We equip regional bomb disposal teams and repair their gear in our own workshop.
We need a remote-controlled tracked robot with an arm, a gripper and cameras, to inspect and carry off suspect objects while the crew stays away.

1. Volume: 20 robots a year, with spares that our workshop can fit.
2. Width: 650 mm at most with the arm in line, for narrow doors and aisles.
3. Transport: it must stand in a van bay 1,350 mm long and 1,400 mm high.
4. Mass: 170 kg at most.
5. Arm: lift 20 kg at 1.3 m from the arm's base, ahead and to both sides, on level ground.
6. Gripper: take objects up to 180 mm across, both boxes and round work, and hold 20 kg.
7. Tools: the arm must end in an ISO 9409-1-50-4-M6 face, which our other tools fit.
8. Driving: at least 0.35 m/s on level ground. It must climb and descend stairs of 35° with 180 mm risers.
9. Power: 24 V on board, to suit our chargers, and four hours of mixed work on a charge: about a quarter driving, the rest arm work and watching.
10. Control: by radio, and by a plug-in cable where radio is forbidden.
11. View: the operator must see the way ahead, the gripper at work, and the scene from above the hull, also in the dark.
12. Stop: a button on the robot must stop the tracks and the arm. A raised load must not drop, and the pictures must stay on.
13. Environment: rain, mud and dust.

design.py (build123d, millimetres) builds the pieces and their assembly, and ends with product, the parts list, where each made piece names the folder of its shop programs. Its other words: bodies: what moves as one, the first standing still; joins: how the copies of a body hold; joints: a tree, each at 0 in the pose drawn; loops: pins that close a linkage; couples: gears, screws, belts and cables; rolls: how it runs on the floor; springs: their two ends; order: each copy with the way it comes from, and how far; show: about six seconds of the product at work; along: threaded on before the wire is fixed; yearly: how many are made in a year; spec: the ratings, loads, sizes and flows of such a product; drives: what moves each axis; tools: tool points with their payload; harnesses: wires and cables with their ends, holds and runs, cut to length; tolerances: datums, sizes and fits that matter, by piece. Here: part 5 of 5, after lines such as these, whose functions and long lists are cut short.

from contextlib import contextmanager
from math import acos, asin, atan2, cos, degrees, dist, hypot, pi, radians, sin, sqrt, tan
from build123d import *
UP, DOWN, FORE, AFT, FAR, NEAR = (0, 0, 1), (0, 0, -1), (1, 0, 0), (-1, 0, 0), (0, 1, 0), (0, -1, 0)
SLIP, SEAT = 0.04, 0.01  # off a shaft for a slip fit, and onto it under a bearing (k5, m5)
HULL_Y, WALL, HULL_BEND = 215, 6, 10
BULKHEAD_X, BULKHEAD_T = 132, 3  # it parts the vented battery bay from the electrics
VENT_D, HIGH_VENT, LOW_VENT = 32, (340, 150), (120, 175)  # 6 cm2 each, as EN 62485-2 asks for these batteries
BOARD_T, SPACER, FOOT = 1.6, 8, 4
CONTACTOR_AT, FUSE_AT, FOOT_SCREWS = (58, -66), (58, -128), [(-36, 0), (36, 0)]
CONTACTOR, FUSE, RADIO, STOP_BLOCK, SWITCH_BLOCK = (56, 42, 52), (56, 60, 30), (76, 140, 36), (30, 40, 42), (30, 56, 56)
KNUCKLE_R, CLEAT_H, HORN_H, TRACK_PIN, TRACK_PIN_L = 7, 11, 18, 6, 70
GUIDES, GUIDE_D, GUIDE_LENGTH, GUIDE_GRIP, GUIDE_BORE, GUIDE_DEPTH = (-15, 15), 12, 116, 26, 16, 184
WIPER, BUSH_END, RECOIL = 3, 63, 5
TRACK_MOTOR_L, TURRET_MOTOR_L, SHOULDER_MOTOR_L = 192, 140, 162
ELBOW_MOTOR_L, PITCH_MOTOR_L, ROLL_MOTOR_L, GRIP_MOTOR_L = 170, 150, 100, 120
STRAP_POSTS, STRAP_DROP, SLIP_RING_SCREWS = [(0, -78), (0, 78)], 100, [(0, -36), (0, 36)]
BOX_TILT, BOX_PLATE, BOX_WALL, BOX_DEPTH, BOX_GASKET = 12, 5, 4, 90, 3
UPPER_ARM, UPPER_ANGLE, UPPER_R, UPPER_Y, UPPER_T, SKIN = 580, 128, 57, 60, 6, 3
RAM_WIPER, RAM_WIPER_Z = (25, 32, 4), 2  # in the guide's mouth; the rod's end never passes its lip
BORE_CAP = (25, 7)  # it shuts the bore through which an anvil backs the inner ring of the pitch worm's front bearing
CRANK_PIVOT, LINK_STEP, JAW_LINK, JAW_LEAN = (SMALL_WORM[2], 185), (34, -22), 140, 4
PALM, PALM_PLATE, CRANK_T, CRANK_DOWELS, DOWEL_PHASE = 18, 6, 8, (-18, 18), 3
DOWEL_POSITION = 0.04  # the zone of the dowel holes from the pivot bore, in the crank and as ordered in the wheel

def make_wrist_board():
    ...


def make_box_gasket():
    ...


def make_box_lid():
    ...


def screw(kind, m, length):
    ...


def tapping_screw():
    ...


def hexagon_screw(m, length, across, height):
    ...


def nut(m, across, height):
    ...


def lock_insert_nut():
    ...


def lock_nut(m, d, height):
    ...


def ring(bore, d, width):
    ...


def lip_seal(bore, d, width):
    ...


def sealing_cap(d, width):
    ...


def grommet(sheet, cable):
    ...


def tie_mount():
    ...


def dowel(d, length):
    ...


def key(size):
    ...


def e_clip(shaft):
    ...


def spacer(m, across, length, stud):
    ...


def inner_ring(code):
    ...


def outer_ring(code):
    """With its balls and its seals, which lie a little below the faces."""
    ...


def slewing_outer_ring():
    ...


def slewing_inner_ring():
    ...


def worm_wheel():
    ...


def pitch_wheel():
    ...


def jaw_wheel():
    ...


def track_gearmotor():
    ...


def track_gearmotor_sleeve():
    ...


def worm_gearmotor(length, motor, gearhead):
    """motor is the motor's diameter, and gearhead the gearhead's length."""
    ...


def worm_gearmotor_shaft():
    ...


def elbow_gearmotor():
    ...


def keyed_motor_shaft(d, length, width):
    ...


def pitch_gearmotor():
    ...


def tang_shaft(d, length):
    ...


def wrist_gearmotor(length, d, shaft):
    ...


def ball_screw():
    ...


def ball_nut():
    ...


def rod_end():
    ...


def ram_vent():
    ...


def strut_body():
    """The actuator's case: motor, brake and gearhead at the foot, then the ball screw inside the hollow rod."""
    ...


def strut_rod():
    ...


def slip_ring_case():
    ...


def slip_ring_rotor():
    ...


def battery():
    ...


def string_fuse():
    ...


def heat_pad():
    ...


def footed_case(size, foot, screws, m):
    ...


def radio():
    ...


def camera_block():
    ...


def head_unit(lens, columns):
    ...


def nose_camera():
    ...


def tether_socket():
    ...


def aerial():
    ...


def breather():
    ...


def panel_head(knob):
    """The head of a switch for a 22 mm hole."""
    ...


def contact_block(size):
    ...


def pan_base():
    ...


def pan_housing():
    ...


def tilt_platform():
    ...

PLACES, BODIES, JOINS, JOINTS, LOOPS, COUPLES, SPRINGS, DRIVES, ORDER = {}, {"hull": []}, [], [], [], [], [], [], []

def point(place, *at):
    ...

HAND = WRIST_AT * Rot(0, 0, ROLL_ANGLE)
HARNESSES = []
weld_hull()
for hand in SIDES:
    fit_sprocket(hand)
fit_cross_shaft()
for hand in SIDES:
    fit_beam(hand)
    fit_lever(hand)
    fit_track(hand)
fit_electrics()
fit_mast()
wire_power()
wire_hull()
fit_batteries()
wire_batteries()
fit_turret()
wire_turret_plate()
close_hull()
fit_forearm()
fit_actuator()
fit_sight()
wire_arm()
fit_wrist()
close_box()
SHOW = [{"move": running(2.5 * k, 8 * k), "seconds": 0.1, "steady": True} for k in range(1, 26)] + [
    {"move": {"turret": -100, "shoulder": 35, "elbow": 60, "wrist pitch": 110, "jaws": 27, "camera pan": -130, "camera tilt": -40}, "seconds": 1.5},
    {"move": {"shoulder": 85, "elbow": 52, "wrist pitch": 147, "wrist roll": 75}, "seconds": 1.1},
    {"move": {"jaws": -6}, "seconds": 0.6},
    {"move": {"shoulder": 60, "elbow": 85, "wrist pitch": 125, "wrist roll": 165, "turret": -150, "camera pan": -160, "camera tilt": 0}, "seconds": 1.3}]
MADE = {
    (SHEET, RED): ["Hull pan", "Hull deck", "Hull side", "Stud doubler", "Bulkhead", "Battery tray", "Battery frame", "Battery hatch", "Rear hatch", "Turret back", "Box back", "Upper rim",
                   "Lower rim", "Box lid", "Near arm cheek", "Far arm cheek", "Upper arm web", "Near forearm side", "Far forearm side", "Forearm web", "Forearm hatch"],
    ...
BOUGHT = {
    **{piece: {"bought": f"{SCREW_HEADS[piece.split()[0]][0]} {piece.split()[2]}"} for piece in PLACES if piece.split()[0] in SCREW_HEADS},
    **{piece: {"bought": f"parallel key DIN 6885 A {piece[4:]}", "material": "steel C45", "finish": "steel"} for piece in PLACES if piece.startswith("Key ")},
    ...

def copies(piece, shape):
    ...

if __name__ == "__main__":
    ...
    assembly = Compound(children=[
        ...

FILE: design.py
        *copies("Wrist board", make_wrist_board()),  # Wrist board
        *copies("Box gasket", make_box_gasket()),  # Box gasket
        *copies("Box lid", make_box_lid()),  # Box lid
        *copies("Bulkhead grommet", grommet(BULKHEAD_T, 5.5)),  # Bulkhead grommet
        *copies("Track gearmotor", track_gearmotor()),  # Track gearmotor
        *copies("Track gearmotor sleeve", track_gearmotor_sleeve()),  # Track gearmotor sleeve
        *copies("Drive seal", lip_seal(30, 47, 7)),  # Drive seal
        *copies("Cross seal", lip_seal(40 - SLIP, 52, 7)),  # Cross seal
        *copies("Axle washer", ring(13, 24, 2.5)),  # Axle washer
        *copies("Axle nut", lock_insert_nut()),  # Axle nut
        *copies("Guide wiper", ring(GUIDE_D - SLIP, GUIDE_BORE, WIPER)),  # Guide wiper
        *copies("Stop screw", hexagon_screw(6, 30, 10, 4)),  # Stop screw
        *copies("Thin nut M6", nut(6, 10, 3.2)),  # Thin nut M6
        *copies("Strut body", strut_body()),  # Strut body
        *copies("Strut rod", strut_rod()),  # Strut rod
        *copies("Clip 16", e_clip(16)),  # Clip 16
        *copies("Side grommet", grommet(WALL, 5.5)),  # Side grommet
        *copies("Track pin", dowel(TRACK_PIN, TRACK_PIN_L)),  # Track pin
        *copies("Board spacer", spacer(3, 5.5, SPACER, 3)),  # Board spacer
        *copies("Heat pad", heat_pad()),  # Heat pad
        *copies("Contactor", footed_case(CONTACTOR, (84, 20), FOOT_SCREWS, 4)),  # Contactor
        *copies("Fuse holder", footed_case(FUSE, (84, 20), FOOT_SCREWS, 4)),  # Fuse holder
        *copies("Radio", radio()),  # Radio
        *copies("Driving camera", nose_camera()),  # Driving camera
        *copies("Tether socket", tether_socket()),  # Tether socket
        *copies("Stop button contacts", contact_block(STOP_BLOCK)),  # Stop button contacts
        *copies("Stop button", panel_head(False)),  # Stop button
        *copies("Main switch contacts", contact_block(SWITCH_BLOCK)),  # Main switch contacts
        *copies("Main switch", panel_head(True)),  # Main switch
        *copies("Aerial", aerial()),  # Aerial
        *copies("Thin nut M10", nut(10, 16, 5)),  # Thin nut M10
        *copies("Breather", breather()),  # Breather
        *copies("Breather nut", nut(VENT_D, 41, 6)),  # Breather nut
        *copies("Pan base", pan_base()),  # Pan base
        *copies("Pan housing", pan_housing()),  # Pan housing
        *copies("Tilt platform", tilt_platform()),  # Tilt platform
        *copies("Mast camera", head_unit(36, 2)),  # Mast camera
        *copies("Mast lamp", head_unit(42, 1)),  # Mast lamp
        *copies("Hood screw", tapping_screw()),  # Hood screw
        *copies("Tie mount", tie_mount()),  # Tie mount
        *copies("Battery", battery()),  # Battery
        *copies("String fuse", string_fuse()),  # String fuse
        *copies("Slewing ring outer", slewing_outer_ring()),  # Slewing ring outer
        *copies("Slewing ring inner", slewing_inner_ring()),  # Slewing ring inner
        *copies("Spindle bush", ring(7.5, 26, 8)),  # Spindle bush
        *copies("Worm wheel", worm_wheel()),  # Worm wheel
        *copies("Lock nut M40", lock_nut(40, 58, 9)),  # Lock nut M40
        *copies("Turret gearmotor", worm_gearmotor(TURRET_MOTOR_L, 54, 62)),  # Turret gearmotor
        *copies("Turret gearmotor shaft", worm_gearmotor_shaft()),  # Turret gearmotor shaft
        *copies("Cross pin", dowel(6, 28)),  # Cross pin
        *copies("Block dowel", dowel(6, 60)),  # Block dowel
        *copies("Strap post", spacer(6, 10, STRAP_DROP, 9)),  # Strap post
        *copies("Slip ring case", slip_ring_case()),  # Slip ring case
        *copies("Slip ring rotor", slip_ring_rotor()),  # Slip ring rotor
        *copies("Shoulder seal", lip_seal(50 - SLIP, 62, 5)),  # Shoulder seal
        *copies("Shoulder gearmotor", worm_gearmotor(SHOULDER_MOTOR_L, 59, 66)),  # Shoulder gearmotor
        *copies("Shoulder gearmotor shaft", worm_gearmotor_shaft()),  # Shoulder gearmotor shaft
        *copies("Box grommet", grommet(BOX_WALL, 7.5)),  # Box grommet
        *copies("Shim ring", ring(25, 35, 2)),  # Shim ring
        *copies("Arm grommet", grommet(SKIN, 6)),  # Arm grommet
        *copies("Ball screw", ball_screw()),  # Ball screw
        *copies("Ball nut", ball_nut()),  # Ball nut
        *copies("Elbow gearmotor", elbow_gearmotor()),  # Elbow gearmotor

        *copies("Elbow gearmotor shaft", keyed_motor_shaft(12, 17, 4)),  # Elbow gearmotor shaft
        *copies("Ram wiper", lip_seal(*RAM_WIPER)),  # Ram wiper
        *copies("Ram vent", ram_vent()),  # Ram vent
        *copies("Rod end", rod_end()),  # Rod end
        *copies("Turret camera", camera_block()),  # Turret camera
        *copies("Cable bush", ring(5.5, 11, 5)),  # Cable bush
        *copies("Roll gearmotor", wrist_gearmotor(ROLL_MOTOR_L, 35, 8)),  # Roll gearmotor
        *copies("Roll gearmotor shaft", keyed_motor_shaft(8, 19, 3)),  # Roll gearmotor shaft
        *copies("Grip gearmotor", wrist_gearmotor(GRIP_MOTOR_L, 38, 10)),  # Grip gearmotor
        *copies("Grip gearmotor shaft", tang_shaft(10, 15.8)),  # Grip gearmotor shaft
        *copies("Roll seal", lip_seal(32, 42, 4)),  # Roll seal
        *copies("Bore cap", sealing_cap(*BORE_CAP)),  # Bore cap
        *copies("Lock nut M17", lock_nut(17, 28, 5)),  # Lock nut M17
        *copies("Flange dowel", dowel(6, 12)),  # Flange dowel
        *copies("Pitch wheel", pitch_wheel()),  # Pitch wheel
        *copies("Pitch gearmotor", pitch_gearmotor()),  # Pitch gearmotor
        *copies("Pitch gearmotor shaft", tang_shaft(12, 19.8)),  # Pitch gearmotor shaft
        *copies("Jaw wheel", jaw_wheel()),  # Jaw wheel
        *copies("Crank dowel", dowel(6, 32)),  # Crank dowel
        *copies("Clip 8", e_clip(8)),  # Clip 8
        *copies("Palm dowel", dowel(5, 45)),  # Palm dowel
        *copies("Bearing 1242 inner", inner_ring("1242")),  # Bearing 1242 inner
        *copies("Bearing 1242 outer", outer_ring("1242")),  # Bearing 1242 outer
        *copies("Bearing 30205 inner", inner_ring("30205")),  # Bearing 30205 inner
        *copies("Bearing 30205 outer", outer_ring("30205")),  # Bearing 30205 outer
        *copies("Bearing 3202 inner", inner_ring("3202")),  # Bearing 3202 inner
        *copies("Bearing 3202 outer", outer_ring("3202")),  # Bearing 3202 outer
        *copies("Bearing 3205 inner", inner_ring("3205")),  # Bearing 3205 inner
        *copies("Bearing 3205 outer", outer_ring("3205")),  # Bearing 3205 outer
        *copies("Bearing 6003 inner", inner_ring("6003")),  # Bearing 6003 inner
        *copies("Bearing 6003 outer", outer_ring("6003")),  # Bearing 6003 outer
        *copies("Bearing 6004 inner", inner_ring("6004")),  # Bearing 6004 inner
        *copies("Bearing 6004 outer", outer_ring("6004")),  # Bearing 6004 outer
        *copies("Bearing 6005 inner", inner_ring("6005")),  # Bearing 6005 inner
        *copies("Bearing 6005 outer", outer_ring("6005")),  # Bearing 6005 outer
        *copies("Bearing 6008 inner", inner_ring("6008")),  # Bearing 6008 inner
        *copies("Bearing 6008 outer", outer_ring("6008")),  # Bearing 6008 outer
        *copies("Bearing 6202 inner", inner_ring("6202")),  # Bearing 6202 inner
        *copies("Bearing 6202 outer", outer_ring("6202")),  # Bearing 6202 outer
        *copies("Bearing 6206 inner", inner_ring("6206")),  # Bearing 6206 inner
        *copies("Bearing 6206 outer", outer_ring("6206")),  # Bearing 6206 outer
        *copies("Bearing 7001 inner", inner_ring("7001")),  # Bearing 7001 inner
        *copies("Bearing 7001 outer", outer_ring("7001")),  # Bearing 7001 outer
        *copies("Bearing 7201 inner", inner_ring("7201")),  # Bearing 7201 inner
        *copies("Bearing 7201 outer", outer_ring("7201")),  # Bearing 7201 outer
        *copies("Bearing NJ1008 inner", inner_ring("NJ1008")),  # Bearing NJ1008 inner
        *copies("Bearing NJ1008 outer", outer_ring("NJ1008")),  # Bearing NJ1008 outer
        *copies("Key 12x8x45", key((12, 8, 45))),  # Key 12x8x45
        *copies("Key 12x8x80", key((12, 8, 80))),  # Key 12x8x80
        *copies("Key 4x4x14", key((4, 4, 14))),  # Key 4x4x14
        *copies("Key 6x6x28", key((6, 6, 28))),  # Key 6x6x28
        *copies("Key 8x7x28", key((8, 7, 28))),  # Key 8x7x28
        *copies("Button screw M3x6", screw("Button", 3, 6)),  # Button screw M3x6
        *copies("Button screw M3x8", screw("Button", 3, 8)),  # Button screw M3x8
        *copies("Button screw M4x10", screw("Button", 4, 10)),  # Button screw M4x10
        *copies("Button screw M4x12", screw("Button", 4, 12)),  # Button screw M4x12
        *copies("Button screw M4x8", screw("Button", 4, 8)),  # Button screw M4x8
        *copies("Button screw M5x10", screw("Button", 5, 10)),  # Button screw M5x10
        *copies("Button screw M5x12", screw("Button", 5, 12)),  # Button screw M5x12
        *copies("Button screw M5x16", screw("Button", 5, 16)),  # Button screw M5x16
        *copies("Button screw M6x10", screw("Button", 6, 10)),  # Button screw M6x10
        *copies("Button screw M6x12", screw("Button", 6, 12)),  # Button screw M6x12
        *copies("Button screw M6x16", screw("Button", 6, 16)),  # Button screw M6x16
        *copies("Button screw M6x20", screw("Button", 6, 20)),  # Button screw M6x20
        *copies("Cap screw M10x25", screw("Cap", 10, 25)),  # Cap screw M10x25
        *copies("Cap screw M4x10", screw("Cap", 4, 10)),  # Cap screw M4x10
        *copies("Cap screw M4x12", screw("Cap", 4, 12)),  # Cap screw M4x12
        *copies("Cap screw M5x16", screw("Cap", 5, 16)),  # Cap screw M5x16
        *copies("Cap screw M5x20", screw("Cap", 5, 20)),  # Cap screw M5x20
        *copies("Cap screw M5x60", screw("Cap", 5, 60)),  # Cap screw M5x60
        *copies("Cap screw M6x16", screw("Cap", 6, 16)),  # Cap screw M6x16
        *copies("Cap screw M6x30", screw("Cap", 6, 30)),  # Cap screw M6x30
        *copies("Cap screw M8x16", screw("Cap", 8, 16)),  # Cap screw M8x16
        *copies("Cap screw M8x30", screw("Cap", 8, 30)),  # Cap screw M8x30
        *copies("Cap screw M8x35", screw("Cap", 8, 35)),  # Cap screw M8x35
        *copies("Cap screw M8x45", screw("Cap", 8, 45)),  # Cap screw M8x45
        *copies("Cap screw M8x75", screw("Cap", 8, 75)),  # Cap screw M8x75
        *copies("Cap screw M8x90", screw("Cap", 8, 90)),  # Cap screw M8x90
        *copies("Sunk screw M10x25", screw("Sunk", 10, 25)),  # Sunk screw M10x25
        *copies("Sunk screw M10x30", screw("Sunk", 10, 30)),  # Sunk screw M10x30
        *copies("Sunk screw M3x10", screw("Sunk", 3, 10)),  # Sunk screw M3x10
        *copies("Sunk screw M4x12", screw("Sunk", 4, 12)),  # Sunk screw M4x12
        *copies("Sunk screw M4x40", screw("Sunk", 4, 40)),  # Sunk screw M4x40
        *copies("Sunk screw M5x10", screw("Sunk", 5, 10)),  # Sunk screw M5x10
        *copies("Sunk screw M6x16", screw("Sunk", 6, 16)),  # Sunk screw M6x16
        *copies("Sunk screw M8x16", screw("Sunk", 8, 16)),  # Sunk screw M8x16
        *copies("Sunk screw M8x20", screw("Sunk", 8, 20)),  # Sunk screw M8x20
    ])

product = {
    "name": "Tracked bomb disposal robot",
    "yearly": 20,
    "pieces": {**{piece: {"folder": piece.lower().replace(" ", "_"), "material": material, "finish": finish}
                  for (material, finish), pieces in MADE.items() for piece in pieces}, **BOUGHT},
    "bodies": BODIES, "joins": JOINS, "joints": JOINTS, "loops": LOOPS, "couples": COUPLES, "springs": SPRINGS, "drives": DRIVES,
    # On level ground the robot stands with the payload at full reach all round; straight astern it would tip at 22 kg, and abeam at 35.
    # So that it keeps a margin there and on slopes, the control board works out the mass centre from the encoders, the shoulder's current and its
    # inclinometer, and stops any move that would bring it within 50 mm of the tracks' edge: with 20 kg, at a reach of 1.25 m astern.
    "tools": [{"on": "Palm block-1", "at": point(HAND, 0, 0, 360), "payload_kg": 20}],
    "rolls": {"along": FORE, "wheels": []},  # it runs on tracks: the wheels roll on the links, which lie still on the floor
    "tolerances": {"Jaw crank": {"datums": [[JAW_LINK / 2, 0, 0], [0, 0, CRANK_T / 2], [JAW_LINK, 0, CRANK_T / 2]],
                                 "features": [{"at": [CRANK_DOWELS[1], 0, CRANK_T / 2], "size": "H7", "position": DOWEL_POSITION}]}},
    "harnesses": HARNESSES, "order": ORDER, "show": SHOW,
    "spec": {"grams": 170000, "size": [None, 650, None], "volts": 24, "run_hours": 4},
}
